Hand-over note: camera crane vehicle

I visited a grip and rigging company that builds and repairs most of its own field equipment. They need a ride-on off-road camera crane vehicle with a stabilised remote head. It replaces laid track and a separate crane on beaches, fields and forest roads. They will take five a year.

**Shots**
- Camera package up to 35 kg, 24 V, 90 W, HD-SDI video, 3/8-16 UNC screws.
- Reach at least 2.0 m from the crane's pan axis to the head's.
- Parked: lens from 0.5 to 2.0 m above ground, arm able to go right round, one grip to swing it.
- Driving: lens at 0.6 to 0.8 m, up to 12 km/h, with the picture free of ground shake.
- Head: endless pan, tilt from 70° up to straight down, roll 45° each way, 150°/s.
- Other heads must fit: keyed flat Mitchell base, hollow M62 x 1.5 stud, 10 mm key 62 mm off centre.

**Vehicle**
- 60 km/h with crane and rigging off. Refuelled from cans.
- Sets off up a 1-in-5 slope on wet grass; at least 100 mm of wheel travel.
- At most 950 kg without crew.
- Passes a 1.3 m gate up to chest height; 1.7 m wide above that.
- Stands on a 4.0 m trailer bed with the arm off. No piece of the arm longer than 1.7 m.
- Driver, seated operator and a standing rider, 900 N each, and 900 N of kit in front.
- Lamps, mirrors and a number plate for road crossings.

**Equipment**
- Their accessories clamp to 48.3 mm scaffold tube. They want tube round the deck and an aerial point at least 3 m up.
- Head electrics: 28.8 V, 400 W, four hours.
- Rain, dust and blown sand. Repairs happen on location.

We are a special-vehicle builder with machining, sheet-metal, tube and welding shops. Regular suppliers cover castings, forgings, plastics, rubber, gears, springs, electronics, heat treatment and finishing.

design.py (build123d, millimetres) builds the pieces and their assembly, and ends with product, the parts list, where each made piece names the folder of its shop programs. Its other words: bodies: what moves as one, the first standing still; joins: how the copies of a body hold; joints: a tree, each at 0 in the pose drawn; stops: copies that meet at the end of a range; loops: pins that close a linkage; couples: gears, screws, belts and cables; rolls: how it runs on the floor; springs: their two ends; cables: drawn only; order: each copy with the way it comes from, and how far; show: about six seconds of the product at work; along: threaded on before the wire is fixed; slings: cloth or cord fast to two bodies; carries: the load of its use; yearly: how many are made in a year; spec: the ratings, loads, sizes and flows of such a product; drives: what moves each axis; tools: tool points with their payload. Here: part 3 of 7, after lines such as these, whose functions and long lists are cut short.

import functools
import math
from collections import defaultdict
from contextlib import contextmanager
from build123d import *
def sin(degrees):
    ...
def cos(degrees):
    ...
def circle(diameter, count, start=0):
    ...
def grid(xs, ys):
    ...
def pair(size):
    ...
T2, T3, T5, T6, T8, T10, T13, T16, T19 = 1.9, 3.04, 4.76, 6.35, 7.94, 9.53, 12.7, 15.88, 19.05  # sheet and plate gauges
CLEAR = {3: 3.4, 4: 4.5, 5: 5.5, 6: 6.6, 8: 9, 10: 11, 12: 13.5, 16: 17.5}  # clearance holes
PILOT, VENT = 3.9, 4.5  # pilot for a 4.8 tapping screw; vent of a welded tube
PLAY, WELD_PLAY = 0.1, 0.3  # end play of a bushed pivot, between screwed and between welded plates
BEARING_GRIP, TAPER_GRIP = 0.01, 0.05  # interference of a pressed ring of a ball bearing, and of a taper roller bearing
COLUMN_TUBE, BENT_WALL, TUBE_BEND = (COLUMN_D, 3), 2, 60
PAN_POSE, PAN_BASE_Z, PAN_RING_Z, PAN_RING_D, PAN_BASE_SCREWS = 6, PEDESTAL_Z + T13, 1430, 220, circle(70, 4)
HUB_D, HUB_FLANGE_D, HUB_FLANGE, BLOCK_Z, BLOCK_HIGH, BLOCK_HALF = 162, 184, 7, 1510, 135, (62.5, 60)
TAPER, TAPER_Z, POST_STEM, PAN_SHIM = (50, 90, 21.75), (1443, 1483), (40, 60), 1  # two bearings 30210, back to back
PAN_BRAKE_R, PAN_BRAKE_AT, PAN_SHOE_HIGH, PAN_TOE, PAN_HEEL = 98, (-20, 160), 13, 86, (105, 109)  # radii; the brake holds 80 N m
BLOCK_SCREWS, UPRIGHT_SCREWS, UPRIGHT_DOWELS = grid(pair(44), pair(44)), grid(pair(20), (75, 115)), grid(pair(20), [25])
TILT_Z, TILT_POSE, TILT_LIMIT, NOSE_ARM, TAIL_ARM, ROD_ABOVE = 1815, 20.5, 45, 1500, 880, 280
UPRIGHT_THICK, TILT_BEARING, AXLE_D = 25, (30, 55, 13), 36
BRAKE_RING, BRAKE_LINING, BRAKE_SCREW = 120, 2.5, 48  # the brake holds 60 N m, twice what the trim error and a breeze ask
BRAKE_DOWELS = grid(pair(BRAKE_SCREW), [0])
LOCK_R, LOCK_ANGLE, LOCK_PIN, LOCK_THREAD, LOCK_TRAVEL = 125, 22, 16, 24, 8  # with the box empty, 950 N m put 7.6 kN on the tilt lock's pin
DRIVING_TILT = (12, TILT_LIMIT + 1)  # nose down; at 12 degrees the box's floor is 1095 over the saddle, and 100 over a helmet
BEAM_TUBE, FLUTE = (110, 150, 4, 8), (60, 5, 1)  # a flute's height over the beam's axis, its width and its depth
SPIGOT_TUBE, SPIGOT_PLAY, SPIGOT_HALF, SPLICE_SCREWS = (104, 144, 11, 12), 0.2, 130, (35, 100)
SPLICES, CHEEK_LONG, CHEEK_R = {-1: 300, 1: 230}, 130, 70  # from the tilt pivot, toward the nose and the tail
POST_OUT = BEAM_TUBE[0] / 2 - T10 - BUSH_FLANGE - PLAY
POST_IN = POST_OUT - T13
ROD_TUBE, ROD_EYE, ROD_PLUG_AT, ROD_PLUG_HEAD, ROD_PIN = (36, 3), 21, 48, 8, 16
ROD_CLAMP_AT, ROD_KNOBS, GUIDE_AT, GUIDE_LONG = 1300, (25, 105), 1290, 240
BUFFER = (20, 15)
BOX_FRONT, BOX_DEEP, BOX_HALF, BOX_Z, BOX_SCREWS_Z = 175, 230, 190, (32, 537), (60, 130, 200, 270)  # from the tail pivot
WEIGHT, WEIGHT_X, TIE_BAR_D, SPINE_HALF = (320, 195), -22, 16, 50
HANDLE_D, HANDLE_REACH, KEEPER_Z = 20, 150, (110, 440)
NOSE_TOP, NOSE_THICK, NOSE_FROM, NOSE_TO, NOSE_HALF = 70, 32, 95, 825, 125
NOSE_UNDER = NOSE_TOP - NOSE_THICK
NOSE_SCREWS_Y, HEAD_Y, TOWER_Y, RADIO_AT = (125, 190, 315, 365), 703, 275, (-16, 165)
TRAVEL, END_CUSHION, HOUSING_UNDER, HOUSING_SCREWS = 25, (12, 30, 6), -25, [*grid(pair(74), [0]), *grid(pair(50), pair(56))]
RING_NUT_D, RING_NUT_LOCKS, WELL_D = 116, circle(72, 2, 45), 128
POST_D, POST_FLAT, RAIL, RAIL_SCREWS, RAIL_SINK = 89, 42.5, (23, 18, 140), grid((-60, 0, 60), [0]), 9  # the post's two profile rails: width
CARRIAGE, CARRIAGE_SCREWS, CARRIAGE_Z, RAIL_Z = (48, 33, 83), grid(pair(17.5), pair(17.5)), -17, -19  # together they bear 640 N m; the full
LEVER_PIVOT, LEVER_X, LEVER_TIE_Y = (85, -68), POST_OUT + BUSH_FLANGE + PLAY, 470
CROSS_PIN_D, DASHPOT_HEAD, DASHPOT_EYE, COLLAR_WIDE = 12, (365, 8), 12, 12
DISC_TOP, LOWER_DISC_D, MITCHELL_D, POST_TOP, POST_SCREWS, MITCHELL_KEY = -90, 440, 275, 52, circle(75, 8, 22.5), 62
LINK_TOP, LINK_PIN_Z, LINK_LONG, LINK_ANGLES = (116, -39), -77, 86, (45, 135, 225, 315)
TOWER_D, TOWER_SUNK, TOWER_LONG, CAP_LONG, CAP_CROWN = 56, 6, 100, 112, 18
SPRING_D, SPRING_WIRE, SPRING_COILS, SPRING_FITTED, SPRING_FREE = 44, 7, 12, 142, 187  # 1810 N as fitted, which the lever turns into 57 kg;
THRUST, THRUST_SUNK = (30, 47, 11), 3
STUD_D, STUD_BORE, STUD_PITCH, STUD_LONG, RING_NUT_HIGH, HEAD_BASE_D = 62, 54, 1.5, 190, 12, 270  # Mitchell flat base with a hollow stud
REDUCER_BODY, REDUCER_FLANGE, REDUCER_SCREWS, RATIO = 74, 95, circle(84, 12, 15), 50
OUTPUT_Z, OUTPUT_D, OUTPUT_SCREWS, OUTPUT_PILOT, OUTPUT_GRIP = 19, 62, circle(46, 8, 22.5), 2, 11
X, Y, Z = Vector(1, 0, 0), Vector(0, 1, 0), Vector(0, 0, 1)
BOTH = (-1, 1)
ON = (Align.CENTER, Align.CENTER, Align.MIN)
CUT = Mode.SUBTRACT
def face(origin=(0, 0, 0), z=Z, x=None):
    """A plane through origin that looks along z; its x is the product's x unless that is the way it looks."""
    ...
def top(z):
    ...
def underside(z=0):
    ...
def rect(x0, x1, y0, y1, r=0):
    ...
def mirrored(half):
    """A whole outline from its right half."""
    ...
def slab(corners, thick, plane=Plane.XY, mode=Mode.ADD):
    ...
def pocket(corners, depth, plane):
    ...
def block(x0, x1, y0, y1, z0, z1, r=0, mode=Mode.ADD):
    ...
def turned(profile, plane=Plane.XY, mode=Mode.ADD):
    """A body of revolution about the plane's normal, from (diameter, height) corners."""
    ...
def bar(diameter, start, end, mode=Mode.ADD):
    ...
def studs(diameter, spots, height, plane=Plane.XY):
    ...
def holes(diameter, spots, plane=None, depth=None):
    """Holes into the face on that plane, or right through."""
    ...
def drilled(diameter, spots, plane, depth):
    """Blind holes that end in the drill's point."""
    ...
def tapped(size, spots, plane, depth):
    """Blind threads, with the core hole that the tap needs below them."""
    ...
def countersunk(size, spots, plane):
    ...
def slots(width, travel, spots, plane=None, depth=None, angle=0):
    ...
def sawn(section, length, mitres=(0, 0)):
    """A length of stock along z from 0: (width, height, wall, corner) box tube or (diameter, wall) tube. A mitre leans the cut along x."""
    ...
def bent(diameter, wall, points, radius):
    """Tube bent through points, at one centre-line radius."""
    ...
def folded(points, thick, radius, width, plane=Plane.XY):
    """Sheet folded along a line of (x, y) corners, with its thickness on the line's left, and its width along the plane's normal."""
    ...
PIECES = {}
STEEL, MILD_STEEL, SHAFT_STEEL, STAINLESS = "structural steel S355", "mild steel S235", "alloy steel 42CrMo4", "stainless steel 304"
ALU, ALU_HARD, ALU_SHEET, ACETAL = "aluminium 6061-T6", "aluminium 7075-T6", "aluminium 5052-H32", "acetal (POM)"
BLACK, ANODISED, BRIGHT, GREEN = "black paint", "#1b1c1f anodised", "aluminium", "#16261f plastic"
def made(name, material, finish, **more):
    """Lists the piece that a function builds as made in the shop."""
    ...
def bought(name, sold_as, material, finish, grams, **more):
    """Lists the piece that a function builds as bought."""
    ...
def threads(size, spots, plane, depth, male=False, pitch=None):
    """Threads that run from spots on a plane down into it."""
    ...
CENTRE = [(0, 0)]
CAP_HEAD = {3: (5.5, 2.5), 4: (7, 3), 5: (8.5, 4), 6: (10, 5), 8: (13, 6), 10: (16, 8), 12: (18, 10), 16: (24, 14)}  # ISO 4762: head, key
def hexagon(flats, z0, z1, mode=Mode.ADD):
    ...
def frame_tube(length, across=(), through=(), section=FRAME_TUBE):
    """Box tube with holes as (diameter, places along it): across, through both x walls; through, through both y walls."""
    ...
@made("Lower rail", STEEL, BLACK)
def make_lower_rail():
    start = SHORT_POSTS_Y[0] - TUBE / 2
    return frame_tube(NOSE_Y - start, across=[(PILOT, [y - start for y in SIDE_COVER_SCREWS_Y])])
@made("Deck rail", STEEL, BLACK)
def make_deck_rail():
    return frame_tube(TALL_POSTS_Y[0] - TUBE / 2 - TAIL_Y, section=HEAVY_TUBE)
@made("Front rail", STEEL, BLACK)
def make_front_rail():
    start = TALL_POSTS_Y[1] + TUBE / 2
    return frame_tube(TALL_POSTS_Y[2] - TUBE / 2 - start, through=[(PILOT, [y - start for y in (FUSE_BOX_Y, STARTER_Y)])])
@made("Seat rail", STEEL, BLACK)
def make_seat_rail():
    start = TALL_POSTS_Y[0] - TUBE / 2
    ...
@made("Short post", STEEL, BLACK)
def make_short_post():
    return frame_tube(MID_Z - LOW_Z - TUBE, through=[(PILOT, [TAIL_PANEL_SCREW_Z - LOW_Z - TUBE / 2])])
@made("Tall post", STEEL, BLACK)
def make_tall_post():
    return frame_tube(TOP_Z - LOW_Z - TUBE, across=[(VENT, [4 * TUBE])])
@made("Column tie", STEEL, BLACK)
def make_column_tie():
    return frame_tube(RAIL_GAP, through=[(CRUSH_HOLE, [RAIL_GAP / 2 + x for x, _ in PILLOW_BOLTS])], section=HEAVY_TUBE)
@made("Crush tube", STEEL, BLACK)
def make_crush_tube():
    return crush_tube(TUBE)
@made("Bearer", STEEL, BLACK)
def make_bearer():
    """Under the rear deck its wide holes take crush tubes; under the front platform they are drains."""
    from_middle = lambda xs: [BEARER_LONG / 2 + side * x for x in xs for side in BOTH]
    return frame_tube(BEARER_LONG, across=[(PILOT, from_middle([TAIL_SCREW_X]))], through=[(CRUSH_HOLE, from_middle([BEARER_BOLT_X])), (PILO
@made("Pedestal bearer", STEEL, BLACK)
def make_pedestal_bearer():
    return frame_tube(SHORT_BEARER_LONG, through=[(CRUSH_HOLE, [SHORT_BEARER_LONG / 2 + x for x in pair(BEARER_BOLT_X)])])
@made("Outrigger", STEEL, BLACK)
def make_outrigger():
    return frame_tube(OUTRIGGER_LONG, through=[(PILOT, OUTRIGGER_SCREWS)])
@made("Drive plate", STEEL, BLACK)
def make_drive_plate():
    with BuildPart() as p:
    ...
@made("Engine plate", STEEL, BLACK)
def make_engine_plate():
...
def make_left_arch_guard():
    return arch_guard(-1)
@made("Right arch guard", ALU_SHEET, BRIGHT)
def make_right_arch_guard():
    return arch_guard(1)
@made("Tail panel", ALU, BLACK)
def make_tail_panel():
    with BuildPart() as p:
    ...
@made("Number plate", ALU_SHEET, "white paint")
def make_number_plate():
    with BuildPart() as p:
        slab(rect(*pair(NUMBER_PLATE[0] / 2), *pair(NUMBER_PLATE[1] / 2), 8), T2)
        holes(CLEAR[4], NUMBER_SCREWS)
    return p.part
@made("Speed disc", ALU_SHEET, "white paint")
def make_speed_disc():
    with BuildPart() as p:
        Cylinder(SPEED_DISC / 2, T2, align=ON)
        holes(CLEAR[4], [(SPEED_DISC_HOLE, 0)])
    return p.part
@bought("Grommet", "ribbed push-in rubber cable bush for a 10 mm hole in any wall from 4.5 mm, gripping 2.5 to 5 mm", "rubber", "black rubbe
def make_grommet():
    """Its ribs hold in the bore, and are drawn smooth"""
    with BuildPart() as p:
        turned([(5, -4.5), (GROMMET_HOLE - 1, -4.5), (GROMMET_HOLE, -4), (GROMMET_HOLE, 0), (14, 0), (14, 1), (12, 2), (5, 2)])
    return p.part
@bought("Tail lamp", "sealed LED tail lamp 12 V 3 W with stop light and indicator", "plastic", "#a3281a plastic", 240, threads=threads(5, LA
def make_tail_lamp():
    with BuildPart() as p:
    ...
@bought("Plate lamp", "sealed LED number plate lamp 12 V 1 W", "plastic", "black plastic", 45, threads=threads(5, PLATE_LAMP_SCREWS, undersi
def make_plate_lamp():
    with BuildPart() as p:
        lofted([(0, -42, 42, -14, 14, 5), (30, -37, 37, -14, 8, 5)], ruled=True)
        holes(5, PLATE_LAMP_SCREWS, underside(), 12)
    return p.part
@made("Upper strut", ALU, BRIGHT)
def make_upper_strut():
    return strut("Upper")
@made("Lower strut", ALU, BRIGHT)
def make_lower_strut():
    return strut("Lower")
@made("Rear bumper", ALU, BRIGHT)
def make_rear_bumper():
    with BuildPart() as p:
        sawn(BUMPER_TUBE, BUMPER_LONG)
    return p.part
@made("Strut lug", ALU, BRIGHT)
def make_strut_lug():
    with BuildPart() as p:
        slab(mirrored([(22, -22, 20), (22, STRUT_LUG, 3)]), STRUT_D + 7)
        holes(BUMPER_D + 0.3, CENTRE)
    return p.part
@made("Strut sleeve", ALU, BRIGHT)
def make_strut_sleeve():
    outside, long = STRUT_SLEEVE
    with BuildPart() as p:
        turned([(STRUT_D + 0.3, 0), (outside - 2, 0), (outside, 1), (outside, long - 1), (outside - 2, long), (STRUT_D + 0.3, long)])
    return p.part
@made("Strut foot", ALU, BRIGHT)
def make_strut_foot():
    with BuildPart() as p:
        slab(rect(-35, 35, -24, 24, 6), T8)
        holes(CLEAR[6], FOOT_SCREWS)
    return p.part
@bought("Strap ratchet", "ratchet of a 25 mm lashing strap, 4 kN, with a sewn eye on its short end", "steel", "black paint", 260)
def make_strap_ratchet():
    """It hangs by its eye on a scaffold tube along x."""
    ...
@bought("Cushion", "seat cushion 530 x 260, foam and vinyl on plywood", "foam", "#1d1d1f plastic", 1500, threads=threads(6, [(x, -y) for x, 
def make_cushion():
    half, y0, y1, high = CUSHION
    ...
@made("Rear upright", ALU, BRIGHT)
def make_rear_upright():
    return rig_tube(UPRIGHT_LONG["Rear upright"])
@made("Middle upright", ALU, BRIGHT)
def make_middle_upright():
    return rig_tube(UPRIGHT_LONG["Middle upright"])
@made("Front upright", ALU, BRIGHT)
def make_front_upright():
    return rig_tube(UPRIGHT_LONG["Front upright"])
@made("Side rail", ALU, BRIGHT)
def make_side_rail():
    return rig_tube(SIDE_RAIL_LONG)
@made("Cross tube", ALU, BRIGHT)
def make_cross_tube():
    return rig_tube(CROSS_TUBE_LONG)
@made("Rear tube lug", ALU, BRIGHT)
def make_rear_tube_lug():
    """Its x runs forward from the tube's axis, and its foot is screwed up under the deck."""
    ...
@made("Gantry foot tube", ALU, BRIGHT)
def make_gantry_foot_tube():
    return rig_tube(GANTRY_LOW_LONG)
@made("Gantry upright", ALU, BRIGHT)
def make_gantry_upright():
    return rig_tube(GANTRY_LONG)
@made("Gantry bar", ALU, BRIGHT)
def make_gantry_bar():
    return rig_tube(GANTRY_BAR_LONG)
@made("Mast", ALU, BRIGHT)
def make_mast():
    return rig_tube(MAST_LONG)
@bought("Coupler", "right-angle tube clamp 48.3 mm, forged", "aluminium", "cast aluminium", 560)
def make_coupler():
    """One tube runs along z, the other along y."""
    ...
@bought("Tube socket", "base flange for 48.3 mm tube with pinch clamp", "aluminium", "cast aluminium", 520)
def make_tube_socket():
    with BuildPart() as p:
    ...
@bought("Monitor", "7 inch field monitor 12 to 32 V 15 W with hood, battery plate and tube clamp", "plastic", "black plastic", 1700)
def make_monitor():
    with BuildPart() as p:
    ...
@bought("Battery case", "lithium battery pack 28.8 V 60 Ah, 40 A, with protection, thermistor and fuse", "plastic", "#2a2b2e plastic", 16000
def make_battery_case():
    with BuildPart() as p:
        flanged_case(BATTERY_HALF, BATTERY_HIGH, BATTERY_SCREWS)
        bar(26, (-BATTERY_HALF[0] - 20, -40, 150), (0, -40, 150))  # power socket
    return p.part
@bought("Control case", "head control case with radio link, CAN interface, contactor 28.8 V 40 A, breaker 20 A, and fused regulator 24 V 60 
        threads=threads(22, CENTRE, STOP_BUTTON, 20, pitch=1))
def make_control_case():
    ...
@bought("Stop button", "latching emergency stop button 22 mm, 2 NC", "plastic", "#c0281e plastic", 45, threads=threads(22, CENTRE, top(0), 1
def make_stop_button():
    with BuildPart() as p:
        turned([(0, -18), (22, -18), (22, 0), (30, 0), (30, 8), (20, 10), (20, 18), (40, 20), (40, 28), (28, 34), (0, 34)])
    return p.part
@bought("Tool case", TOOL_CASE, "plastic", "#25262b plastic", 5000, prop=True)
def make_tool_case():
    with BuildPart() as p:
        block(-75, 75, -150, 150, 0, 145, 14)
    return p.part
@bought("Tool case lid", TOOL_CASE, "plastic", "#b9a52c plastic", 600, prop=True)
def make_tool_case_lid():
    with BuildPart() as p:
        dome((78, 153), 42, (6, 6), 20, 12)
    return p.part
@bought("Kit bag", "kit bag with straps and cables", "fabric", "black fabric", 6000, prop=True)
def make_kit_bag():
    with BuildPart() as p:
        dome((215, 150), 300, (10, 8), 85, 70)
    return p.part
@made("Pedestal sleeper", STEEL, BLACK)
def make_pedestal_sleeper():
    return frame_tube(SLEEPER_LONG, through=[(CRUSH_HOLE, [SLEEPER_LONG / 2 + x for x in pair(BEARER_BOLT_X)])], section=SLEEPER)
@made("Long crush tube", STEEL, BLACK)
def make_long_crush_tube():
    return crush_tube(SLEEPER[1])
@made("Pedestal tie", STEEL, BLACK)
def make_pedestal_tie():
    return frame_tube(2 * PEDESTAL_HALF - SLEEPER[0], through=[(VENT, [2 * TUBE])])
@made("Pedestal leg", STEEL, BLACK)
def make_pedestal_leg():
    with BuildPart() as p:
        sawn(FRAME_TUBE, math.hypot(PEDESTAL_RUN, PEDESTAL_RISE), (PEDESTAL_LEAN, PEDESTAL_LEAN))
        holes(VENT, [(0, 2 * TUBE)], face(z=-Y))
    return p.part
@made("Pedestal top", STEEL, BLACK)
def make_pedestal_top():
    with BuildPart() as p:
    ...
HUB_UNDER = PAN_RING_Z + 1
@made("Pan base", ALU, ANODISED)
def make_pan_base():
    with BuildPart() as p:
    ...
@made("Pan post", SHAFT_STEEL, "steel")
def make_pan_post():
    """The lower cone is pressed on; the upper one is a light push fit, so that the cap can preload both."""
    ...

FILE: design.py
@made("Pan hub", ALU, BRIGHT)
def make_pan_hub():
    bore, flange = TAPER[1] - TAPER_GRIP, HUB_UNDER + HUB_FLANGE
    with BuildPart() as p:
        turned([(bore + 2, HUB_UNDER), (HUB_FLANGE_D, HUB_UNDER), (HUB_FLANGE_D, flange), (HUB_D, flange), (HUB_D, BLOCK_Z - 8), (HUB_D - 8, BLOCK_Z), (bore + 2, BLOCK_Z), (bore, BLOCK_Z - 1),
                (bore, TAPER_Z[1]), (bore - 10, TAPER_Z[1]), (bore - 10, TAPER_Z[0] + TAPER[2]), (bore, TAPER_Z[0] + TAPER[2]), (bore, HUB_UNDER + 1)])
        tapped(10, BLOCK_SCREWS, top(BLOCK_Z), 24)
    return p.part


@made("Pan cap", MILD_STEEL, "zinc steel")
def make_pan_cap():
    with BuildPart() as p:
        turned([(CLEAR[12], 0), (62, 0), (62, 7), (60, 8), (CLEAR[12], 8)])
    return p.part


@bought("Pan shim", "laminated shim 13 x 46 x 1, peeled in layers of 0.05", "stainless steel", "stainless steel", 12)
def make_pan_shim():
    """It sets the preload, with the cap screwed down solid."""
    with BuildPart() as p:
        turned(rect(13, 46, 0, PAN_SHIM))
    return p.part


TAPER_ROLLER = "taper roller bearing 30210, 50 x 90 x 21.75"
TAPER_ROLLER_BEARING_BORE = 50  # bore
TAPER_ROLLER_BEARING_OD = 90  # outside diameter
TAPER_ROLLER_BEARING_T = 21.75  # width in all, back to back
TAPER_ROLLER_BEARING_B = 20  # width of the inner ring
TAPER_ROLLER_BEARING_CW = 17  # width of the outer ring
TAPER_ROLLER_BEARING_RI = 1.5  # inner ring: corner radius at the back, smallest
TAPER_ROLLER_BEARING_RO = 1.5  # outer ring: corner radius at the back, smallest
TAPER_ROLLER_BEARING_ROLLER = 9.4  # roller diameter, middle
TAPER_ROLLER_BEARING_N = 20  # rollers
TAPER_ROLLER_BEARING_ANGLE = 15.996  # outer raceway from the axis
TAPER_ROLLER_BEARING_LEAN = 14.12  # roller axis from the shaft's axis
TAPER_ROLLER_BEARING_APEX = -127.99  # height where the cones meet
TAPER_ROLLER_BEARING_S = 143.474  # from there to the roller's middle


@bought("Taper bearing cup", TAPER_ROLLER, "bearing steel 100Cr6", "ground steel", 178)
def make_taper_roller_bearing_outer_ring():
    slope = math.tan(math.radians(TAPER_ROLLER_BEARING_ANGLE))
    with BuildPart() as ring:
        Cylinder(TAPER_ROLLER_BEARING_OD / 2, TAPER_ROLLER_BEARING_CW, align=(Align.CENTER, Align.CENTER, Align.MIN))
        fillet(ring.edges().filter_by(GeomType.CIRCLE).sort_by(Axis.Z)[0], TAPER_ROLLER_BEARING_RO)
        Cone(0.04 - TAPER_ROLLER_BEARING_APEX * slope, 0.04 + (TAPER_ROLLER_BEARING_CW - TAPER_ROLLER_BEARING_APEX) * slope, TAPER_ROLLER_BEARING_CW, align=(Align.CENTER, Align.CENTER, Align.MIN), mode=Mode.SUBTRACT)
    return ring.part


@bought("Taper bearing cone", TAPER_ROLLER, "bearing steel 100Cr6 ring and rollers, pressed steel cage", "ground steel", 362)
def make_taper_roller_bearing_inner_ring():
    half = math.radians(TAPER_ROLLER_BEARING_ANGLE - TAPER_ROLLER_BEARING_LEAN)  # the roller's own taper
    slope = math.tan(math.radians(TAPER_ROLLER_BEARING_LEAN) - half)
    long = 0.68 * TAPER_ROLLER_BEARING_B
    low, high = TAPER_ROLLER_BEARING_T - 0.87 * TAPER_ROLLER_BEARING_B, TAPER_ROLLER_BEARING_T - 0.19 * TAPER_ROLLER_BEARING_B  # the raceway lies between two ribs
    r_low, r_high = (low - TAPER_ROLLER_BEARING_APEX) * slope + 0.05, (high - TAPER_ROLLER_BEARING_APEX) * slope + 0.05
    cage = (TAPER_ROLLER_BEARING_BORE + TAPER_ROLLER_BEARING_OD) / 4 + 0.2 * TAPER_ROLLER_BEARING_ROLLER
    flare = 0.41 * TAPER_ROLLER_BEARING_B * math.tan(math.radians(TAPER_ROLLER_BEARING_LEAN))
    with BuildPart() as ring:
        with Locations((0, 0, (low + high) / 2)):
            Cone(cage - flare, cage + flare, 0.82 * TAPER_ROLLER_BEARING_B)
            Cone(cage - flare - 0.12 * TAPER_ROLLER_BEARING_ROLLER, cage + flare - 0.12 * TAPER_ROLLER_BEARING_ROLLER, 0.82 * TAPER_ROLLER_BEARING_B, mode=Mode.SUBTRACT)
        with Locations(*[Rot(0, 0, 360 * k / TAPER_ROLLER_BEARING_N) * Pos(0, 0, TAPER_ROLLER_BEARING_APEX) * Rot(0, TAPER_ROLLER_BEARING_LEAN, 0) * Pos(0, 0, TAPER_ROLLER_BEARING_S) for k in range(TAPER_ROLLER_BEARING_N)]):
            Cone((TAPER_ROLLER_BEARING_S - long / 2) * math.tan(half), (TAPER_ROLLER_BEARING_S + long / 2) * math.tan(half), long)
        with BuildSketch(Plane.XZ):
            Polygon((TAPER_ROLLER_BEARING_BORE / 2, TAPER_ROLLER_BEARING_T - TAPER_ROLLER_BEARING_B), (r_low + 0.12 * TAPER_ROLLER_BEARING_ROLLER, TAPER_ROLLER_BEARING_T - TAPER_ROLLER_BEARING_B), (r_low + 0.12 * TAPER_ROLLER_BEARING_ROLLER, low), (r_low, low), (r_high, high),
                    (r_high + 0.35 * TAPER_ROLLER_BEARING_ROLLER, high), (r_high + 0.35 * TAPER_ROLLER_BEARING_ROLLER, TAPER_ROLLER_BEARING_T), (TAPER_ROLLER_BEARING_BORE / 2, TAPER_ROLLER_BEARING_T), align=None)
        revolve(axis=Axis.Z)
        fillet(ring.edges().filter_by(GeomType.CIRCLE).group_by(Axis.Z)[-1].sort_by(SortBy.RADIUS)[0], TAPER_ROLLER_BEARING_RI)
    return ring.part


@bought("Pan seal", "radial shaft seal 60 x 90 x 8, NBR", "rubber NBR", "black rubber", 28)
def make_pan_seal():
    with BuildPart() as p:
        turned([(66, 0), (TAPER[1], 0), (TAPER[1], 8), (84, 8), (84, 3), (68, 3), (64, 7), (60, 6), (60, 4)])
    return p.part


@made("Pan brake shoe", "phosphor bronze", "bronze")
def make_pan_brake_shoe():
    """Its heel stands on the base, and its toe, which gets nearly half of the lever's 2.8 kN, on the hub's flange."""
    toe, rim, heel, end = (r - PAN_BRAKE_R for r in (PAN_TOE, HUB_FLANGE_D / 2 + 1, *PAN_HEEL))
    with BuildPart() as p:
        block(toe, end, -13, 13, 0, PAN_SHOE_HIGH, 2)
        block(toe - 1, rim, -14, 14, 0, HUB_UNDER + HUB_FLANGE - PAN_RING_Z, mode=CUT)
        block(toe - 1, heel, -14, 14, 0, 0.5, mode=CUT)
        holes(CLEAR[8], CENTRE)
    return p.part


def clamping_lever(stud, reach):
    with BuildPart() as p:
        turned([(0, -stud), (8, -stud), (8, 0), (13, 0), (13, 6), (18.5, 6), (17, 22), (0, 24)])
        slab([(0, 10), (reach, 14, 3), (reach, 22, 3), (0, 21)], 10, face((0, 5, 0), -Y))
    return p.part


@bought("Pan brake lever", "flat adjustable clamping lever M8 x 25, lever 63 mm", "zinc", "#b3261e paint", 75, threads=threads(8, CENTRE, top(0), 25, male=True))
def make_pan_brake_lever():
    return clamping_lever(25, 63)


@bought("Tilt brake lever", "flat adjustable clamping lever M8 x 32, lever 78 mm", "zinc", "#b3261e paint", 95, threads=threads(8, CENTRE, top(0), 32, male=True))
def make_tilt_brake_lever():
    return clamping_lever(32, 78)


@bought("Star knob", "star knob 32 with stud M8 x 20", "plastic", "black plastic", 30, threads=threads(8, CENTRE, top(0), 20, male=True))
def make_star_knob():
    with BuildPart() as p:
        turned([(0, -20), (8, -20), (8, 0), (15, 0), (15, 14), (34, 22), (34, 28), (0, 30)])
        holes(10, circle(38, 6), top(31), 16)
    return p.part


# ======== Fork
PIVOT_UP = TILT_Z - BLOCK_Z
BUFFER_Y = PIVOT_UP - BLOCK_HIGH - BUFFER[1] - BEAM_TUBE[1] / 2 / cos(TILT_LIMIT) - BUFFER[0] / 2  # the beam meets a buffer's rim at full tilt
BLOCK_SCREW_SEAT = 42
LOCK_AT = (-LOCK_R * cos(LOCK_ANGLE), PIVOT_UP - LOCK_R * sin(LOCK_ANGLE))


@made("Fork block", ALU, ANODISED)
def make_fork_block():
    with BuildPart() as p:
        block(*pair(BLOCK_HALF[0]), *pair(BLOCK_HALF[1]), 0, BLOCK_HIGH)
        holes(68, CENTRE, underside(), 50)
        holes(CLEAR[10], BLOCK_SCREWS)
        holes(17.5, BLOCK_SCREWS, top(BLOCK_HIGH), BLOCK_HIGH - BLOCK_SCREW_SEAT)
        tapped(6, grid([0], pair(BUFFER_Y)), top(BLOCK_HIGH), 16)
        for side in BOTH:
            flank = face((side * BLOCK_HALF[0], 0, 0), X * side, Y * side)
            tapped(8, UPRIGHT_SCREWS, flank, 18)
            drilled(8, UPRIGHT_DOWELS, flank, 13)
    return p.part


def fork_upright(pin_hole, right):
    """Its inner face lies on z = 0. The left one has the knob that locks the rods' pin, and the right one an ear for the tilt lock."""
    pivot, rod, half, (x, y) = (0, PIVOT_UP), (0, PIVOT_UP + ROD_ABOVE), BLOCK_HALF[1], LOCK_AT
    edge = [(half, 0, 3), (half, BLOCK_HIGH + 10, 100), (half + 6, PIVOT_UP - 20, 200), (19, rod[1] + 24, 16)]
    ear = [(-19, rod[1] + 24, 16), (-half - 2, PIVOT_UP + 10, 40), (x - 26, y + 22, 24), (x - 26, y - 22, 24), (-half, y - 60, 40), (-half, 0, 3)]
    with BuildPart() as p:
        slab([*edge, *ear] if right else mirrored(edge), UPRIGHT_THICK)
        flip = lambda spots: [(x, -y) for x, y in spots]
        holes(TILT_BEARING[1] - BEARING_GRIP, flip([pivot]), underside(), TILT_BEARING[2])
        holes(46, flip([pivot]), underside(), TILT_BEARING[2] + 3)
        holes(CLEAR[8], UPRIGHT_SCREWS)
        holes(14, UPRIGHT_SCREWS, top(UPRIGHT_THICK), 9)
        holes(8, [*UPRIGHT_DOWELS, pivot, (0, PIVOT_UP - BRAKE_SCREW)])
        holes(6, flip(about([pivot], BRAKE_DOWELS)), underside(), 9)
        holes(pin_hole, [rod])
        if right:
            holes(LOCK_THREAD, [LOCK_AT])
        else:
            holes(8, CENTRE, face((0, rod[1] + 24, UPRIGHT_THICK / 2), Y), 24)
    return p.part


@made("Left upright", ALU, ANODISED)
def make_left_upright():
    return fork_upright(ROD_PIN, False)


@made("Right upright", ALU, ANODISED, threads=[*threads(12, [(0, PIVOT_UP + ROD_ABOVE)], top(UPRIGHT_THICK), UPRIGHT_THICK), *threads(LOCK_THREAD, [LOCK_AT], top(UPRIGHT_THICK), UPRIGHT_THICK)])
def make_right_upright():
    return fork_upright(12, True)


def bearing_ring(bore, outside, wide, outer):
    race = bore + 0.32 * (outside - bore)
    with BuildPart() as p:
        low, high = (race, outside) if outer else (bore, race)
        turned([(low + 0.6 * (not outer), 0), (high - 0.6 * outer, 0), (high, 0.3), (high, wide - 0.3), (high - 0.6 * outer, wide), (low + 0.6 * (not outer), wide), (low, wide - 0.3), (low, 0.3)])
    return p.part


@bought("Tilt bearing outer ring", "sealed ball bearing 6006-2RS, 30 x 55 x 13", "bearing steel", "ground steel", 80)
def make_tilt_bearing_outer_ring():
    return bearing_ring(*TILT_BEARING, True)


@bought("Tilt bearing inner ring", "sealed ball bearing 6006-2RS, 30 x 55 x 13", "bearing steel", "ground steel", 38)
def make_tilt_bearing_inner_ring():
    return bearing_ring(*TILT_BEARING, False)


@made("Tilt axle", SHAFT_STEEL, "steel")
def make_tilt_axle():
    shoulder, seat = BLOCK_HALF[0], TILT_BEARING[0] + BEARING_GRIP
    half = [(AXLE_D + 0.07, shoulder - 2), (AXLE_D - 1, shoulder), (seat, shoulder), (seat, shoulder + TILT_BEARING[2] - 1), (seat - 2, shoulder + TILT_BEARING[2])]
    with BuildPart() as p:
        turned([(0, -half[-1][1]), *[(d, -z) for d, z in reversed(half)], *half, (0, half[-1][1])])
    return p.part


SLEEVE_D = 50


@made("Axle sleeve", ALU, "#3a3b40 paint")
def make_axle_sleeve():
    half = BEAM_TUBE[0] / 2
    with BuildPart() as p:
        turned([(AXLE_D + 1, -half), (SLEEVE_D - 0.2, -half), (SLEEVE_D - 0.2, half), (AXLE_D + 1, half), (AXLE_D, half - 0.5), (AXLE_D, 0.5 - half)])
    return p.part


def brake_ring(thick):
    with BuildPart() as p:
        Cylinder(BRAKE_RING / 2, thick, align=ON)
        holes(SLEEVE_D + 10, CENTRE)
        holes(6.3, BRAKE_DOWELS)
    return p.part


@made("Brake ring", ACETAL, "black plastic")
def make_brake_ring():
    return brake_ring(BRAKE_LINING)


@made("Brake plate", STAINLESS, "stainless steel")
def make_brake_plate():
    """It spreads the screw's thrust over the brake ring."""
    return brake_ring(T5)


@bought("Tilt buffer", "rubber buffer 20 x 15 with stud M6", "rubber", "black rubber", 12, threads=threads(6, CENTRE, top(0), 14, male=True))
def make_tilt_buffer():
    with BuildPart() as p:
        turned([(0, -14), (6, -14), (6, 0), (BUFFER[0], 0), (BUFFER[0], BUFFER[1]), (0, BUFFER[1])])
    return p.part


PLUNGER = "index plunger M24 x 2, hardened pin 16, with rest position"


@bought("Tilt lock body", PLUNGER, "steel", "zinc steel", 85, threads=threads(LOCK_THREAD, CENTRE, top(0), UPRIGHT_THICK, male=True))
def make_tilt_lock_body():
    with BuildPart() as p:
        hexagon(27, 0, 12)
        turned([(0, -UPRIGHT_THICK), (LOCK_THREAD - 2, -UPRIGHT_THICK), (LOCK_THREAD, 1 - UPRIGHT_THICK), (LOCK_THREAD, 0), (0, 0)])
        holes(LOCK_PIN + 0.06, CENTRE)
        turned(rect(0, 20, -4, LOCK_TRAVEL), mode=CUT)
    return p.part


@bought("Tilt lock pin", PLUNGER, "steel", "black plastic", 120)
def make_tilt_lock_pin():
    tip = BEAM_TUBE[0] / 2 - BLOCK_HALF[0] - UPRIGHT_THICK + 0.5
    with BuildPart() as p:
        turned([(0, tip), (LOCK_PIN - 1, tip), (LOCK_PIN, tip + 0.5), (LOCK_PIN, -4), (19.8, -4), (19.8, 0), (LOCK_PIN, 0), (LOCK_PIN, 12.3), (26, 12.3), (26, 24, 8), (42, 32, 3), (42, 40, 4), (0, 42)])
    return p.part

# ======== Beam and levelling rods
BEAM_GREY = "#3a3b40 paint"
ARMS = {-1: NOSE_ARM, 1: TAIL_ARM}
STRAP_SCREWS = grid([0], [way * s for s in SPLICE_SCREWS for way in BOTH])


@made("Lock sector", ALU, BEAM_GREY)
def make_lock_sector():
    """The lock's pin stands in the hole with the jib level, or runs in the slot, which keeps the box clear of the driver."""
    level, (low, high) = 180 + LOCK_ANGLE, DRIVING_TILT
    with BuildPart() as p:
        slab(rect(-LOCK_R - 40, 40 - LOCK_R, *pair(BEAM_TUBE[1] / 2 - 9), 8), T6)
        holes(LOCK_PIN + 0.2, circle(2 * LOCK_R, 1, level))
        with BuildSketch():
            with BuildLine() as arc:
                CenterArc((0, 0), LOCK_R, level - high, high - low)
            SlotArc(arc.wire(), LOCK_PIN + 0.6)
        extrude(amount=T6, mode=CUT)
    return p.part


def beam_tube(length, up):
    """up says which way along y is the beam's top."""
    (high, wide, deep), half = FLUTE, BEAM_TUBE[0] / 2
    sawn(BEAM_TUBE, length)
    for side in BOTH:
        block(side * (half - deep), side * half, up * high - wide / 2, up * high + wide / 2, 0, length, mode=CUT)


@made("Centre section", ALU, BEAM_GREY)
def make_centre_section():
    length = sum(SPLICES.values())
    with BuildPart() as p:
        beam_tube(length, -1)
        holes(SLEEVE_D, [(0, SPLICES[-1])], face(z=X))
        holes(CLEAR[8], grid([0], [*SPLICE_SCREWS, *[length - s for s in SPLICE_SCREWS]]), face(z=-Y))
    return p.part


def outer_section(end):
    with BuildPart() as p:
        beam_tube(ARMS[end] - CHEEK_LONG - SPLICES[end], -end)
        holes(CLEAR[8], grid([0], SPLICE_SCREWS), face(z=-Y))
    return p.part


@made("Nose section", ALU, BEAM_GREY)
def make_nose_section():
    return outer_section(-1)


@made("Tail section", ALU, BEAM_GREY)
def make_tail_section():
    return outer_section(1)


@made("Beam spigot", ALU, BRIGHT)
def make_beam_spigot():
    """Skimmed on all four sides to the measured bore of its two sections, once these are welded."""
    wide, high = (size - 2 * BEAM_TUBE[2] - SPIGOT_PLAY for size in BEAM_TUBE[:2])
    with BuildPart() as p:
        add(frame_tube(2 * SPIGOT_HALF, through=[(8, [SPIGOT_HALF + y for _, y in STRAP_SCREWS])], section=SPIGOT_TUBE))
        block(*pair(wide / 2), *pair(high / 2), 0, 2 * SPIGOT_HALF, mode=Mode.INTERSECT)
    return p.part


@made("Splice strap", ALU, ANODISED)
def make_splice_strap():
    with BuildPart() as p:
        slab(rect(-35, 35, *pair(SPLICE_SCREWS[1] + 16), 10), T10)
        holes(CLEAR[8], STRAP_SCREWS)
    return p.part


@made("Beam cheek", ALU, BEAM_GREY)
def make_beam_cheek():
    high = BEAM_TUBE[1] / 2
    with BuildPart() as p:
        slab([(-CHEEK_LONG, -high), (CHEEK_R, -high, CHEEK_R), (CHEEK_R, high, CHEEK_R), (-CHEEK_LONG, high)], T10)
        holes(22, CENTRE)
    return p.part


@made("Cable guide", ALU, BEAM_GREY)
def make_cable_guide():
    with BuildPart() as p:
        slab(rect(-14, 14, 0, GUIDE_LONG, 6), T5)
        holes(14, [(0, GUIDE_LONG - 20)])
    return p.part


def rod_tube(end):
    with BuildPart() as p:
        sawn(ROD_TUBE, ARMS[end] - 2 * (ROD_PLUG_AT + ROD_PLUG_HEAD))
        holes(VENT, [(0, 80)], face(z=X))
    return p.part


@made("Nose rod", ALU, BEAM_GREY)
def make_nose_rod():
    return rod_tube(-1)


@made("Tail rod", ALU, BEAM_GREY)
def make_tail_rod():
    return rod_tube(1)


@made("Rod plug", ALU, BEAM_GREY)
def make_rod_plug():
    spigot = ROD_TUBE[0] - 2 * ROD_TUBE[1] - 0.1
    with BuildPart() as p:
        turned([(16, 0), (ROD_TUBE[0] - 4, 0), (ROD_TUBE[0], 2), (ROD_TUBE[0], ROD_PLUG_HEAD), (spigot, ROD_PLUG_HEAD), (spigot, 35), (spigot - 2, 36), (16, 36)])
    return p.part


@bought("Rod eye", "male rod end M16 with lined 16 mm bore", "steel", "zinc steel", 210, threads=threads(16, CENTRE, face((80, 0, 0), X), 48, male=True))
def make_rod_eye():
    with BuildPart() as p:
        turned([(0, -10.5), (22, -10.5), (26, -8.5), (42, -8.5), (42, 8.5), (26, 8.5), (22, 10.5), (0, 10.5)])
        bar(16, (10, 0, 0), (80, 0, 0))
        holes(ROD_PIN, CENTRE)
    return p.part


@made("Rod clamp", ALU, ANODISED)
def make_rod_clamp():
    length = sum(ROD_KNOBS)
    with BuildPart() as p:
        turned([(ROD_TUBE[0] + 0.3, 0), (48, 0), (50, 1), (50, length - 1), (48, length), (ROD_TUBE[0] + 0.3, length)])
        holes(8, [(0, z) for z in ROD_KNOBS], face((0, -25, 0), -Y), 25)
    return p.part


PIN_RELIEF = (9.5, 3.15)  # diameter and width of the groove that the thread runs out into


def link_pin(shank, tail):
    core, relief = PIN_RELIEF
    with BuildPart() as p:
        turned([(0, -shank - tail), (10, -shank - tail), (12, 1 - shank - tail), (12, -shank - relief), (core, -shank - relief), (core, -shank), (ROD_PIN - 1, -shank), (ROD_PIN - 0.05, 1 - shank), (ROD_PIN - 0.05, 0), (26, 0), (26, 5), (24, 6), (0, 6)])
    return p.part


FORK_PIN, END_PIN = (2 * BLOCK_HALF[0] + UPRIGHT_THICK, 22), (POST_OUT + POST_IN, 21)  # shank and thread; a rod pulls 3 kN at full tilt and payload


@made("Fork pin", SHAFT_STEEL, "zinc steel", threads=threads(12, CENTRE, top(-FORK_PIN[0] - PIN_RELIEF[1]), FORK_PIN[1] - PIN_RELIEF[1], male=True))
def make_fork_pin():
    return link_pin(*FORK_PIN)


@made("End pin", SHAFT_STEEL, "zinc steel", threads=threads(12, CENTRE, top(-END_PIN[0] - PIN_RELIEF[1]), END_PIN[1] - PIN_RELIEF[1], male=True))
def make_end_pin():
    return link_pin(*END_PIN)


SPACERS = {"Fork spacer": BLOCK_HALF[0] - ROD_EYE - PLAY, "Long spacer": POST_IN - PLAY, "Short spacer": POST_IN - ROD_EYE - PLAY}


def spacer(name):
    with BuildPart() as p:
        turned([(ROD_PIN + 0.2, 0), (24, 0), (24, SPACERS[name]), (ROD_PIN + 0.2, SPACERS[name])])
    return p.part


@made("Fork spacer", ACETAL, "black plastic")
def make_fork_spacer():
    return spacer("Fork spacer")


@made("Long spacer", ACETAL, "black plastic")
def make_long_spacer():
    return spacer("Long spacer")


@made("Short spacer", ACETAL, "black plastic")
def make_short_spacer():
    return spacer("Short spacer")


# ======== Weight box: y runs back from the tail pivot
def tail_plate(pin_hole):
    with BuildPart() as p:
        slab([(-28, -28, 24), (40, -28, 30), (BOX_FRONT, BOX_SCREWS_Z[0] - 20), (BOX_FRONT, ROD_ABOVE + 24), (-24, ROD_ABOVE + 24, 22)], T13)
        slab([(35, 70, 20), (BOX_FRONT - 45, 100, 20), (BOX_FRONT - 45, ROD_ABOVE - 25, 20), (35, ROD_ABOVE - 25, 20)], T13, mode=CUT)
        holes(12, CENTRE)
        holes(pin_hole, [(0, ROD_ABOVE)])
        tapped(6, grid(BOX_SCREWS_Z, [T13 / 2]), face((BOX_FRONT, 0, 0), X), 15)
    return p.part


@made("Tail plate", ALU, ANODISED)
def make_tail_plate():
    return tail_plate(ROD_PIN)


@made("Tapped tail plate", ALU, ANODISED, threads=threads(12, [(0, ROD_ABOVE)], top(T13), T13))
def make_tapped_tail_plate():
    return tail_plate(12)


BOX_SCREWS = grid(pair(POST_IN + T13 / 2), BOX_SCREWS_Z)
BOX_BACK, BOX_BEND = BOX_FRONT + BOX_DEEP, 5
TIE_BAR_AT = (WEIGHT_X, BOX_FRONT + 20 + WEIGHT[1] / 2)
BOX_LINE = [(-BOX_HALF, BOX_BACK), (-BOX_HALF, BOX_FRONT), (BOX_HALF, BOX_FRONT), (BOX_HALF, BOX_BACK)]


@made("Box shell", MILD_STEEL, BLACK)
def make_box_shell():
    """Open at the back, where the weights go in."""
    low, high = BOX_Z[0] + T5, BOX_Z[1] - T5
    with BuildPart() as p:
        folded(BOX_LINE, T3, BOX_BEND, high - low, top(low))
        holes(CLEAR[6], BOX_SCREWS, face((0, BOX_FRONT, 0), -Y), T3)
        slots(16, 380, [(BOX_HALF - 40, (low + high) / 2 + 10)], face((0, BOX_FRONT, 0), -Y), T3, 90)  # shows how full it is
        pocket(rect(BOX_FRONT + 40, BOX_BACK - 50, low + 40, high - 30, 15), T3, face((BOX_HALF, 0, 0), X))
    return p.part


@made("Box spine", STEEL, BLACK)
def make_box_spine():
    """Inside the front wall, it carries the load from floor and lid to the screws."""
    with BuildPart() as p:
        slab(rect(*pair(SPINE_HALF), BOX_Z[0] + T5, BOX_Z[1] - T5), T10)
        holes(CLEAR[6], BOX_SCREWS)
    return p.part


@made("Box end", MILD_STEEL, BLACK)
def make_box_end():
    with BuildPart() as p:
        slab(rect(-BOX_HALF - 4, BOX_HALF + 4, BOX_FRONT, BOX_BACK + 4, 6), T5)
        holes(CLEAR[TIE_BAR_D], [TIE_BAR_AT])
    return p.part


HANDLE_LINE = [(x, y, 0) for x, y in [(-60, BOX_Z[0] + 15), (HANDLE_REACH, BOX_Z[0] + 15), (HANDLE_REACH, BOX_Z[1] - 15), (-60, BOX_Z[1] - 15)]]


@made("Box handle", MILD_STEEL, BLACK)
def make_box_handle():
    with BuildPart() as p:
        bent(HANDLE_D, BENT_WALL, HANDLE_LINE, TUBE_BEND)
    return p.part


@bought("Tube plug", "ribbed push-in plug for 20 x 2 tube", "polyethylene", "black plastic", 2)
def make_tube_plug():
    """It keeps sand and water out of the handles; its ribs are drawn smooth, as they lie folded in the tube"""
    bore = HANDLE_D - 2 * BENT_WALL
    with BuildPart() as p:
        turned([(bore - 4, -11), (bore - 1, -11), (bore, -9), (bore, 0), (HANDLE_D, 0), (HANDLE_D, 4, 2), (0, 4), (0, 0), (bore - 4, 0)])
    return p.part


@made("Strap loop", MILD_STEEL, BLACK)
def make_strap_loop():
    """The tie-down strap hooks in here for transit."""
    with BuildPart() as p:
        slab(rect(-25, 45, -36, 36, 6), T5)
        slots(12, 36, [(26, 0)], angle=90)
    return p.part


def weight(thick):
    with BuildPart() as p:
        slab(rect(*pair(WEIGHT[0] / 2), *pair(WEIGHT[1] / 2), 20), thick)
        holes(20, CENTRE)
        slots(28, 70, [(0, WEIGHT[1] / 2 - 34)])  # hand hold
    return p.part


@made("Weight", MILD_STEEL, BLACK)
def make_weight():
    return weight(T19)


@made("Trim weight", MILD_STEEL, BLACK)
def make_trim_weight():
    return weight(T10)


@bought("Quick nut", "quick-release knurled nut M16, which tilts to slide along the thread", "steel", "blackened steel", 210, threads=threads(TIE_BAR_D, CENTRE, top(24), 24))
def make_quick_nut():
    """Its nose centres the top plate."""
    with BuildPart() as p:
        turned([(TIE_BAR_D, -3), (19, -3), (19.8, -2), (19.8, 0), (36, 0), (36, 9), (58, 11), (60, 12), (60, 23), (58, 24), (TIE_BAR_D, 24)])
    return p.part


TIE_BAR_LONG = BOX_Z[1] - BOX_Z[0] + 35


def make_tie_bar():
    with BuildPart() as p:
        bar(TIE_BAR_D, (0, 0, -TIE_BAR_LONG), (0, 0, 0))
    return p.part

PIECES["Tie bar"] = {"bought": f"ROD M{TIE_BAR_D}x{TIE_BAR_LONG}"}


# ======== Nose and isolator
NOSE_SCREWS = grid(pair(POST_IN + T13 / 2), NOSE_SCREWS_Y)


def nose_plate(pin_hole):
    y, z = LEVER_PIVOT
    with BuildPart() as p:
        slab([(-28, -28, 24), (y - 16, z - 20, 16), (y + 40, z - 20, 16), (y + 90, -38, 30), (TOWER_Y + 70, -38, 20), (NOSE_SCREWS_Y[-1] + 45, NOSE_UNDER), (NOSE_FROM - 1, NOSE_UNDER, 0),
              (NOSE_FROM - 1, NOSE_TOP + 10, 30), (24, ROD_ABOVE + 24, 20), (-24, ROD_ABOVE + 24, 20)], T13)
        slab([(TOWER_Y - 55, -6, 8), (TOWER_Y - 5, -30, 8), (TOWER_Y + 45, -6, 8), (TOWER_Y + 5, 28, 8)], T13, mode=CUT)
        holes(12, CENTRE)
        holes(10, [LEVER_PIVOT])
        holes(CLEAR[6], [DASHPOT_HEAD])
        holes(pin_hole, [(0, ROD_ABOVE)])
        tapped(6, grid(NOSE_SCREWS_Y, [-T13 / 2]), face((0, NOSE_UNDER, 0), Y), 14)
    return p.part


@made("Nose plate", ALU, ANODISED)
def make_nose_plate():
    return nose_plate(ROD_PIN)


@made("Tapped nose plate", ALU, ANODISED, threads=threads(12, [(0, ROD_ABOVE)], top(T13), T13))
def make_tapped_nose_plate():
    return nose_plate(12)


PLATFORM_SCREWS = {(6, 35): NOSE_SCREWS, (8, 40): about([(0, HEAD_Y)], HOUSING_SCREWS)}  # by size and length


@made("Nose platform", ALU, ANODISED)
def make_nose_platform():
    with BuildPart() as p:
        slab(mirrored([(62, NOSE_FROM, 10), (NOSE_HALF, NOSE_SCREWS_Y[-1] + 60, 100), (NOSE_HALF, NOSE_TO, 14)]), NOSE_THICK)
        ribbed = [rect(-52, 52, 420, HEAD_Y - 195, 12)]
        ribbed += [[(s * 58, 190, 10), (s * 79, 230, 10), (s * 118, 430, 10), (s * 118, HEAD_Y - 70, 10), (s * 58, HEAD_Y - 92, 10)] for s in BOTH]
        for corners in ribbed:
            slab(corners, NOSE_THICK - 5, mode=CUT)
        holes(WELL_D, [(0, HEAD_Y)])
        slots(30, 120, [(0, HEAD_Y - 110)], angle=90)  # the leads flex in it as the head rides up and down
        for (size, _), spots in PLATFORM_SCREWS.items():
            holes(CLEAR[size], spots)
            holes(CAP_HEAD[size][0] + 1, spots, top(NOSE_THICK), 9)
        holes(CLEAR[12], [(0, TOWER_Y)])
        holes(TOWER_D, [(0, TOWER_Y)], top(NOSE_THICK), TOWER_SUNK)
        holes(10, [RADIO_AT])
    return p.part


GUIDE = "profile rail guide 25, low, hard chromed, with double wipers, rail 140 long, static moment 320 N m"
GUIDE_SEAT, GUIDE_SCREW_SEAT, LUG_HALF = POST_FLAT + CARRIAGE[1], POST_FLAT + CARRIAGE[1] + 12, 25
STOP_Z = (DISC_TOP + TRAVEL + END_CUSHION[2], POST_TOP - TRAVEL - END_CUSHION[2])  # the seats of the cushions: under the lugs, and in the well
GUIDE_SCREWS = about([(0, CARRIAGE_Z)], CARRIAGE_SCREWS)
GUIDE_WINDOW = (*pair(LUG_HALF + 8), *pair(GUIDE_SEAT), 8)


def housing_blank():
    low, (foot, ledge), bore = HOUSING_UNDER, STOP_Z, POST_D + 4
    with BuildPart() as p:
        turned([(bore, foot), (195, foot), (195, low), (260, low), (260, low + 6), (195, low + 6), (195, low + 34), (193, low + 35), (170, low + 35), (170, NOSE_UNDER), (WELL_D, NOSE_UNDER),
                (WELL_D, ledge), (bore, ledge)])
    return p.part


@made("Isolator housing", ALU, ANODISED)
def make_isolator_housing():
    """The carriages are screwed into the ends of its window, where two lugs reach down behind them."""
    low, foot = HOUSING_UNDER, STOP_Z[0]
    with BuildPart() as p:
        add(housing_blank())
        slab(rect(*GUIDE_WINDOW), NOSE_UNDER - foot, top(foot), CUT)
        for side in BOTH:
            block(side * LUG_HALF, side * 130, -130, 130, foot, low, mode=CUT)
            holes(11, GUIDE_SCREWS, face((0, side * 100, 0), Y * side, -X * side), 100 - GUIDE_SCREW_SEAT)
        holes(CLEAR[6], GUIDE_SCREWS, face(z=-Y))
        tapped(8, HOUSING_SCREWS, top(NOSE_UNDER), 20)
    return p.part


@bought("Guide rail", GUIDE, "bearing steel", "chrome", 375)
def make_guide_rail():
    wide, high, long = RAIL
    with BuildPart() as p:
        slab(mirrored([(wide / 2, 0), (wide / 2, 6), (9, 8), (9, 12), (wide / 2, 14), (wide / 2, high)]), long, face((-long / 2, 0, 0), X))
        holes(7, RAIL_SCREWS)
        holes(11, RAIL_SCREWS, top(high), RAIL_SINK)
    return p.part


@bought("Guide carriage", GUIDE, "bearing steel", "ground steel", 410, threads=threads(6, CARRIAGE_SCREWS, top(CARRIAGE[1]), 9))
def make_guide_carriage():
    """Its balls are drawn as two ribs"""
    wide, high, long = CARRIAGE
    rail, roof = RAIL[0] / 2 + 0.05, RAIL[1] + 0.3
    with BuildPart() as p:
        slab(mirrored([(0, roof), (rail, roof), (rail, 13.9), (9.05, 11.9), (9.05, 8.1), (rail, 7), (wide / 2, 7), (wide / 2, high)]), long, face((-long / 2, 0, 0), X))
        holes(6, CARRIAGE_SCREWS, top(high), 9)
    return p.part


@bought("End cushion", "polyurethane rubber pad 12 x 30 x 6", "rubber", "black rubber", 3)
def make_end_cushion():
    wide, long, thick = END_CUSHION
    with BuildPart() as p:
        block(*pair(wide / 2), *pair(long / 2), 0, thick)
    return p.part


@made("Isolator post", ALU, "#4a4b4e anodised")
def make_isolator_post():
    with BuildPart() as p:
        turned([(STUD_D + 0.4, DISC_TOP), (POST_D, DISC_TOP), (POST_D, POST_TOP), (STUD_D + 0.4, POST_TOP)])
        block(*pair(POST_FLAT), *pair(POST_D), DISC_TOP, POST_TOP, mode=Mode.INTERSECT)
        tapped(6, POST_SCREWS, underside(DISC_TOP), 13)
        holes(6, [(0, RAIL_Z + z) for z, _ in RAIL_SCREWS], face(z=X))
        holes(10, [(0, LEVER_PIVOT[1])], face(z=Y, x=-X))
    return p.part


@made("Lower disc", ALU, ANODISED)
def make_lower_disc():
    with BuildPart() as p:
        Cylinder(LOWER_DISC_D / 2, T8, align=ON)
        holes(STUD_D + 1, CENTRE)
        holes(CLEAR[6], POST_SCREWS)
        holes(110, circle(300, 4))
        holes(50, circle(180, 4, 45))
    return p.part


@made("Mitchell plate", ALU, ANODISED)
def make_mitchell_plate():
    """The keyed flat base that the head is drawn up against."""
    with BuildPart() as p:
        Cylinder(MITCHELL_D / 2, T16, align=ON)
        holes(STUD_D + 0.4, CENTRE)
        countersunk(6, POST_SCREWS, underside())
        holes(10.2, [(MITCHELL_KEY, 0)])
        holes(52, circle(200, 8, 22.5))
    return p.part


def link_reach(lift):
    return LINK_TOP[0] + math.sqrt(LINK_LONG ** 2 - (LINK_TOP[1] - LINK_PIN_Z - lift) ** 2)


@made("Link lug", ALU, ANODISED)
def make_link_lug():
    with BuildPart() as p:
        slab(mirrored([(12, -12, 10), (12, HOUSING_UNDER - LINK_TOP[1])]), T10)
        holes(6, CENTRE)
    return p.part


@made("Slotted lug", ALU, ANODISED)
def make_slotted_lug():
    near, far, foot = link_reach(-TRAVEL) - 1, link_reach(TRAVEL) + 1, DISC_TOP - LINK_PIN_Z
    with BuildPart() as p:
        slab([(near - 24, foot), (far + 14, foot), (far + 12, 14, 10), (near - 10, 14, 10)], T10)
        slots(8.2, far - near, [((near + far) / 2, 0)])
    return p.part


@made("Torque link", ALU, ANODISED)
def make_torque_link():
    with BuildPart() as p:
        slab(rect(-11, LINK_LONG + 11, -11, 11, 10), T10)
        holes(8.1, CENTRE)
        holes(6, [(LINK_LONG, 0)])
    return p.part


@made("Lever bar", ALU_HARD, ANODISED)
def make_lever_bar():
    rod, tip, tie = (y - LEVER_PIVOT[0] for y in (TOWER_Y, HEAD_Y, LEVER_TIE_Y))
    half = [(-17, 17, 15), (rod, 22, 200), (tip - 240, 12, 200), (tip + 16, 12, 9)]
    with BuildPart() as p:
        slab([*half, *[(x, -y, r) for x, y, r in reversed(half)]], T10)
        holes(18, CENTRE)
        holes(CLEAR[6], [(tie, 0)])
        slots(12.3, 3, [(rod, 0)])
        slots(10.3, 4, [(tip, 0)])
    return p.part


def cross_pin(length):
    with BuildPart() as p:
        turned([(0, 0), (CROSS_PIN_D - 1, 0), (CROSS_PIN_D - 0.05, 0.5), (CROSS_PIN_D - 0.05, length - 0.5), (CROSS_PIN_D - 1, length), (0, length)])
        tapped(6, CENTRE, top(length), 17)
        tapped(6, CENTRE, underside(), 17)
    return p.part


@made("Lever tie", STAINLESS, "stainless steel")
def make_lever_tie():
    return cross_pin(2 * LEVER_X)


@made("Dashpot pin", STAINLESS, "stainless steel")
def make_dashpot_pin():
    return cross_pin(2 * POST_IN)


@bought("Shaft collar", "one-piece clamp collar 12 x 24 x 12", "aluminium", "black paint", 12)
def make_shaft_collar():
    """Drawn shut, without its screw"""
    with BuildPart() as p:
        turned(rect(CROSS_PIN_D - 0.05, 24, 0, COLLAR_WIDE))
    return p.part


DASHPOT = "adjustable hydraulic damper 22, 25 mm stroke, with lined eyes"  # set to 3.3 N s/mm, it gives half of critical damping at the head
DASHPOT_LONG = math.dist(DASHPOT_HEAD, (LEVER_TIE_Y, LEVER_PIVOT[1]))


def dashpot_eye(z):
    bar(20, (-DASHPOT_EYE / 2, 0, z), (DASHPOT_EYE / 2, 0, z))
    holes(CROSS_PIN_D, [(0, z)], face(z=X))


@bought("Dashpot body", DASHPOT, "steel", "black paint", 170)
def make_dashpot_body():
    with BuildPart() as p:
        turned([(0, 7), (10, 7), (10, 14), (22, 16), (22, 92), (8.05, 92), (8.05, 80), (18, 80), (18, 46), (0, 46)])
        dashpot_eye(0)
    return p.part


@bought("Dashpot rod", DASHPOT, "steel", "chrome", 50)
def make_dashpot_rod():
    with BuildPart() as p:
        turned([(0, 59), (17.9, 59), (17.9, 67), (8, 67), (8, DASHPOT_LONG - 7), (0, DASHPOT_LONG - 7)])
        dashpot_eye(DASHPOT_LONG)
    return p.part


@made("Trunnion", SHAFT_STEEL, "zinc steel", threads=threads(12, CENTRE, face((0, 12, 0), Y), 24))
def make_trunnion():
    half = [(24, LEVER_X - 1.1), (22, LEVER_X - PLAY), (12, LEVER_X - PLAY), (12, LEVER_X + T10), (10, LEVER_X + T10 + 1)]
    with BuildPart() as p:
        turned([(0, -half[-1][1]), *[(d, -z) for d, z in reversed(half)], *half, (0, half[-1][1])])
        holes(12, CENTRE, face(z=-Y))
    return p.part


@made("Spring tower", ALU, ANODISED)
def make_spring_tower():
    outside, inside = TOWER_D + 0.07, SPRING_D + 3
    with BuildPart() as p:
        turned([(inside, 0), (outside - 1, 0), (outside, 0.5), (outside, TOWER_LONG - 1), (outside - 2, TOWER_LONG), (inside, TOWER_LONG)])
    return p.part


@made("Isolator spring", "spring steel", "black paint")
def make_isolator_spring():
    with BuildPart() as p:
        turned(rect(SPRING_D - 2 * SPRING_WIRE, SPRING_D, 0, SPRING_FITTED))
    return p.part


@made("Spring cap", ALU, ANODISED, threads=threads(12, CENTRE, top(CAP_LONG), CAP_CROWN - THRUST_SUNK))
def make_spring_cap():
    """Screwed down the pull rod to carry the head's weight, and locked by the knob."""
    bore, ceiling, seat = TOWER_D + 0.25, CAP_LONG - CAP_CROWN, THRUST[1] + 0.2
    with BuildPart() as p:
        turned([(bore + 1, 0), (70, 0), (76, 12), (76, CAP_LONG - 22), (60, CAP_LONG), (12, CAP_LONG), (12, ceiling + THRUST_SUNK), (seat, ceiling + THRUST_SUNK), (seat, ceiling), (bore, ceiling), (bore, 0.5)])
    return p.part


@bought("Thrust bearing", "thrust ball bearing 51106, 30 x 47 x 11", "bearing steel", "ground steel", 69)
def make_thrust_bearing():
    """Between spring and cap, so that a hand can turn the cap under load; its washers and balls are drawn as one"""
    bore, outside, high = THRUST
    with BuildPart() as p:
        turned([(bore, 0), (outside, 0), (outside, 3.7), (outside - 2, 3.7), (outside - 2, high - 3.7), (outside, high - 3.7), (outside, high), (bore, high)])
    return p.part


@bought("Preload knob", "egg-shaped knob 50 with brass thread M12", "plastic", "#b9b02c plastic", 120, threads=threads(12, CENTRE, underside(), 44))
def make_preload_knob():
    with BuildPart() as p:
        turned([(0, 0), (36, 0), (54, 22, 30), (50, 62, 18), (0, 66)])
        holes(12, CENTRE, underside(), 44)
    return p.part


@bought("Rod cap nut", "knurled cap nut M12", "steel", "blackened steel", 70, threads=threads(12, CENTRE, underside(), 18))
def make_rod_cap_nut():
    with BuildPart() as p:
        turned([(0, 0), (22, 0), (22, 26), (0, 26)])
        holes(12, CENTRE, underside(), 18)
    return p.part


PULL_ROD_LONG, PULL_ROD_TOP = 375, 256
PIECES["Pull rod"] = {"bought": f"ROD M12x{PULL_ROD_LONG}"}


def make_pull_rod():
    with BuildPart() as p:
        bar(12, (0, 0, -PULL_ROD_LONG), (0, 0, 0))
    return p.part


RADIO_ARM_LONG, RADIO_LEAN, RADIO_SOCKET = 455, 17, 12


@bought("Radio arm", "accessory arm with ball head, stud M10 and 1/4-20 screw", "aluminium", "black paint", 520,
        threads=[*threads(10, CENTRE, top(0), 20, male=True), *threads(6.35, CENTRE, face((0, 0, RADIO_ARM_LONG), (-sin(RADIO_LEAN), 0, cos(RADIO_LEAN))).offset(50), 8, male=True, pitch=1.27)])
def make_radio_arm():
    head = face((0, 0, RADIO_ARM_LONG), (-sin(RADIO_LEAN), 0, cos(RADIO_LEAN)))
    with BuildPart() as p:
        turned([(0, -20), (10, -20), (10, 0), (26, 0), (26, 16), (17, 20), (17, 230), (30, 236), (30, 275), (17, 280), (17, RADIO_ARM_LONG), (0, RADIO_ARM_LONG)])
        turned([(0, -30), (34, -30), (44, -10), (44, 42), (6.35, 42), (6.35, 50), (0, 50)], head)
        bar(12, head.from_local_coords((-34, 0, -8)), head.from_local_coords((0, 0, -8)))
        bar(10, head.from_local_coords((-30, 0, -70)), head.from_local_coords((-30, 0, -8)))
    return p.part


@bought("Radio", "radio link 2.4 GHz, 10 to 32 V 6 W, with whip aerial", "aluminium", "#25282e paint", 650, threads=threads(6.35, [(RADIO_SOCKET, 0)], top(10), 10, pitch=1.27))
def make_radio():
    with BuildPart() as p:
        block(-54, 54, -18, 18, 0, 180, 6)
        turned([(0, 170), (12, 170), (10, 310), (5, 335), (4, 390), (0, 390)], face((-32, 0, 0)))
        studs(14, grid(pair(42), [0]), 30, underside())
        holes(6.35, [(RADIO_SOCKET, 0)], top(10), 10)
    return p.part


# ======== Servo drive
REDUCER = "strain wave reducer, hollow unit 20, 50 to 1, 25 N m, bore 21"
MOTOR = "frameless torque motor 70 x 10, bore 40, 0.75 N m, 0.16 N m/A, Hall sensors"
ENCODER = "magnetic encoder ring without hub and reader 41, bore 15, absolute 18 bit"
SLIP_RING = "capsule slip ring 22 mm, 4 x 10 A, 6 x 2 A and one 75 ohm HD-SDI channel"
DRIVEN_Z = OUTPUT_Z - OUTPUT_PILOT  # the face of what the output drives


@bought("Reducer housing", REDUCER, "alloy steel", "grey steel", 938)
def make_reducer_housing():
    with BuildPart() as p:
        turned([(26.9, -25.5), (REDUCER_BODY - 1.6, -25.5), (REDUCER_BODY, -24.7), (REDUCER_BODY, 0), (REDUCER_FLANGE, 0), (REDUCER_FLANGE, 8), (REDUCER_BODY, 8), (REDUCER_BODY, DRIVEN_Z - 0.5),
                (OUTPUT_D + 0.9, DRIVEN_Z - 0.5), (OUTPUT_D + 0.9, 2), (26.9, 2)])
        holes(3.5, REDUCER_SCREWS)
    return p.part
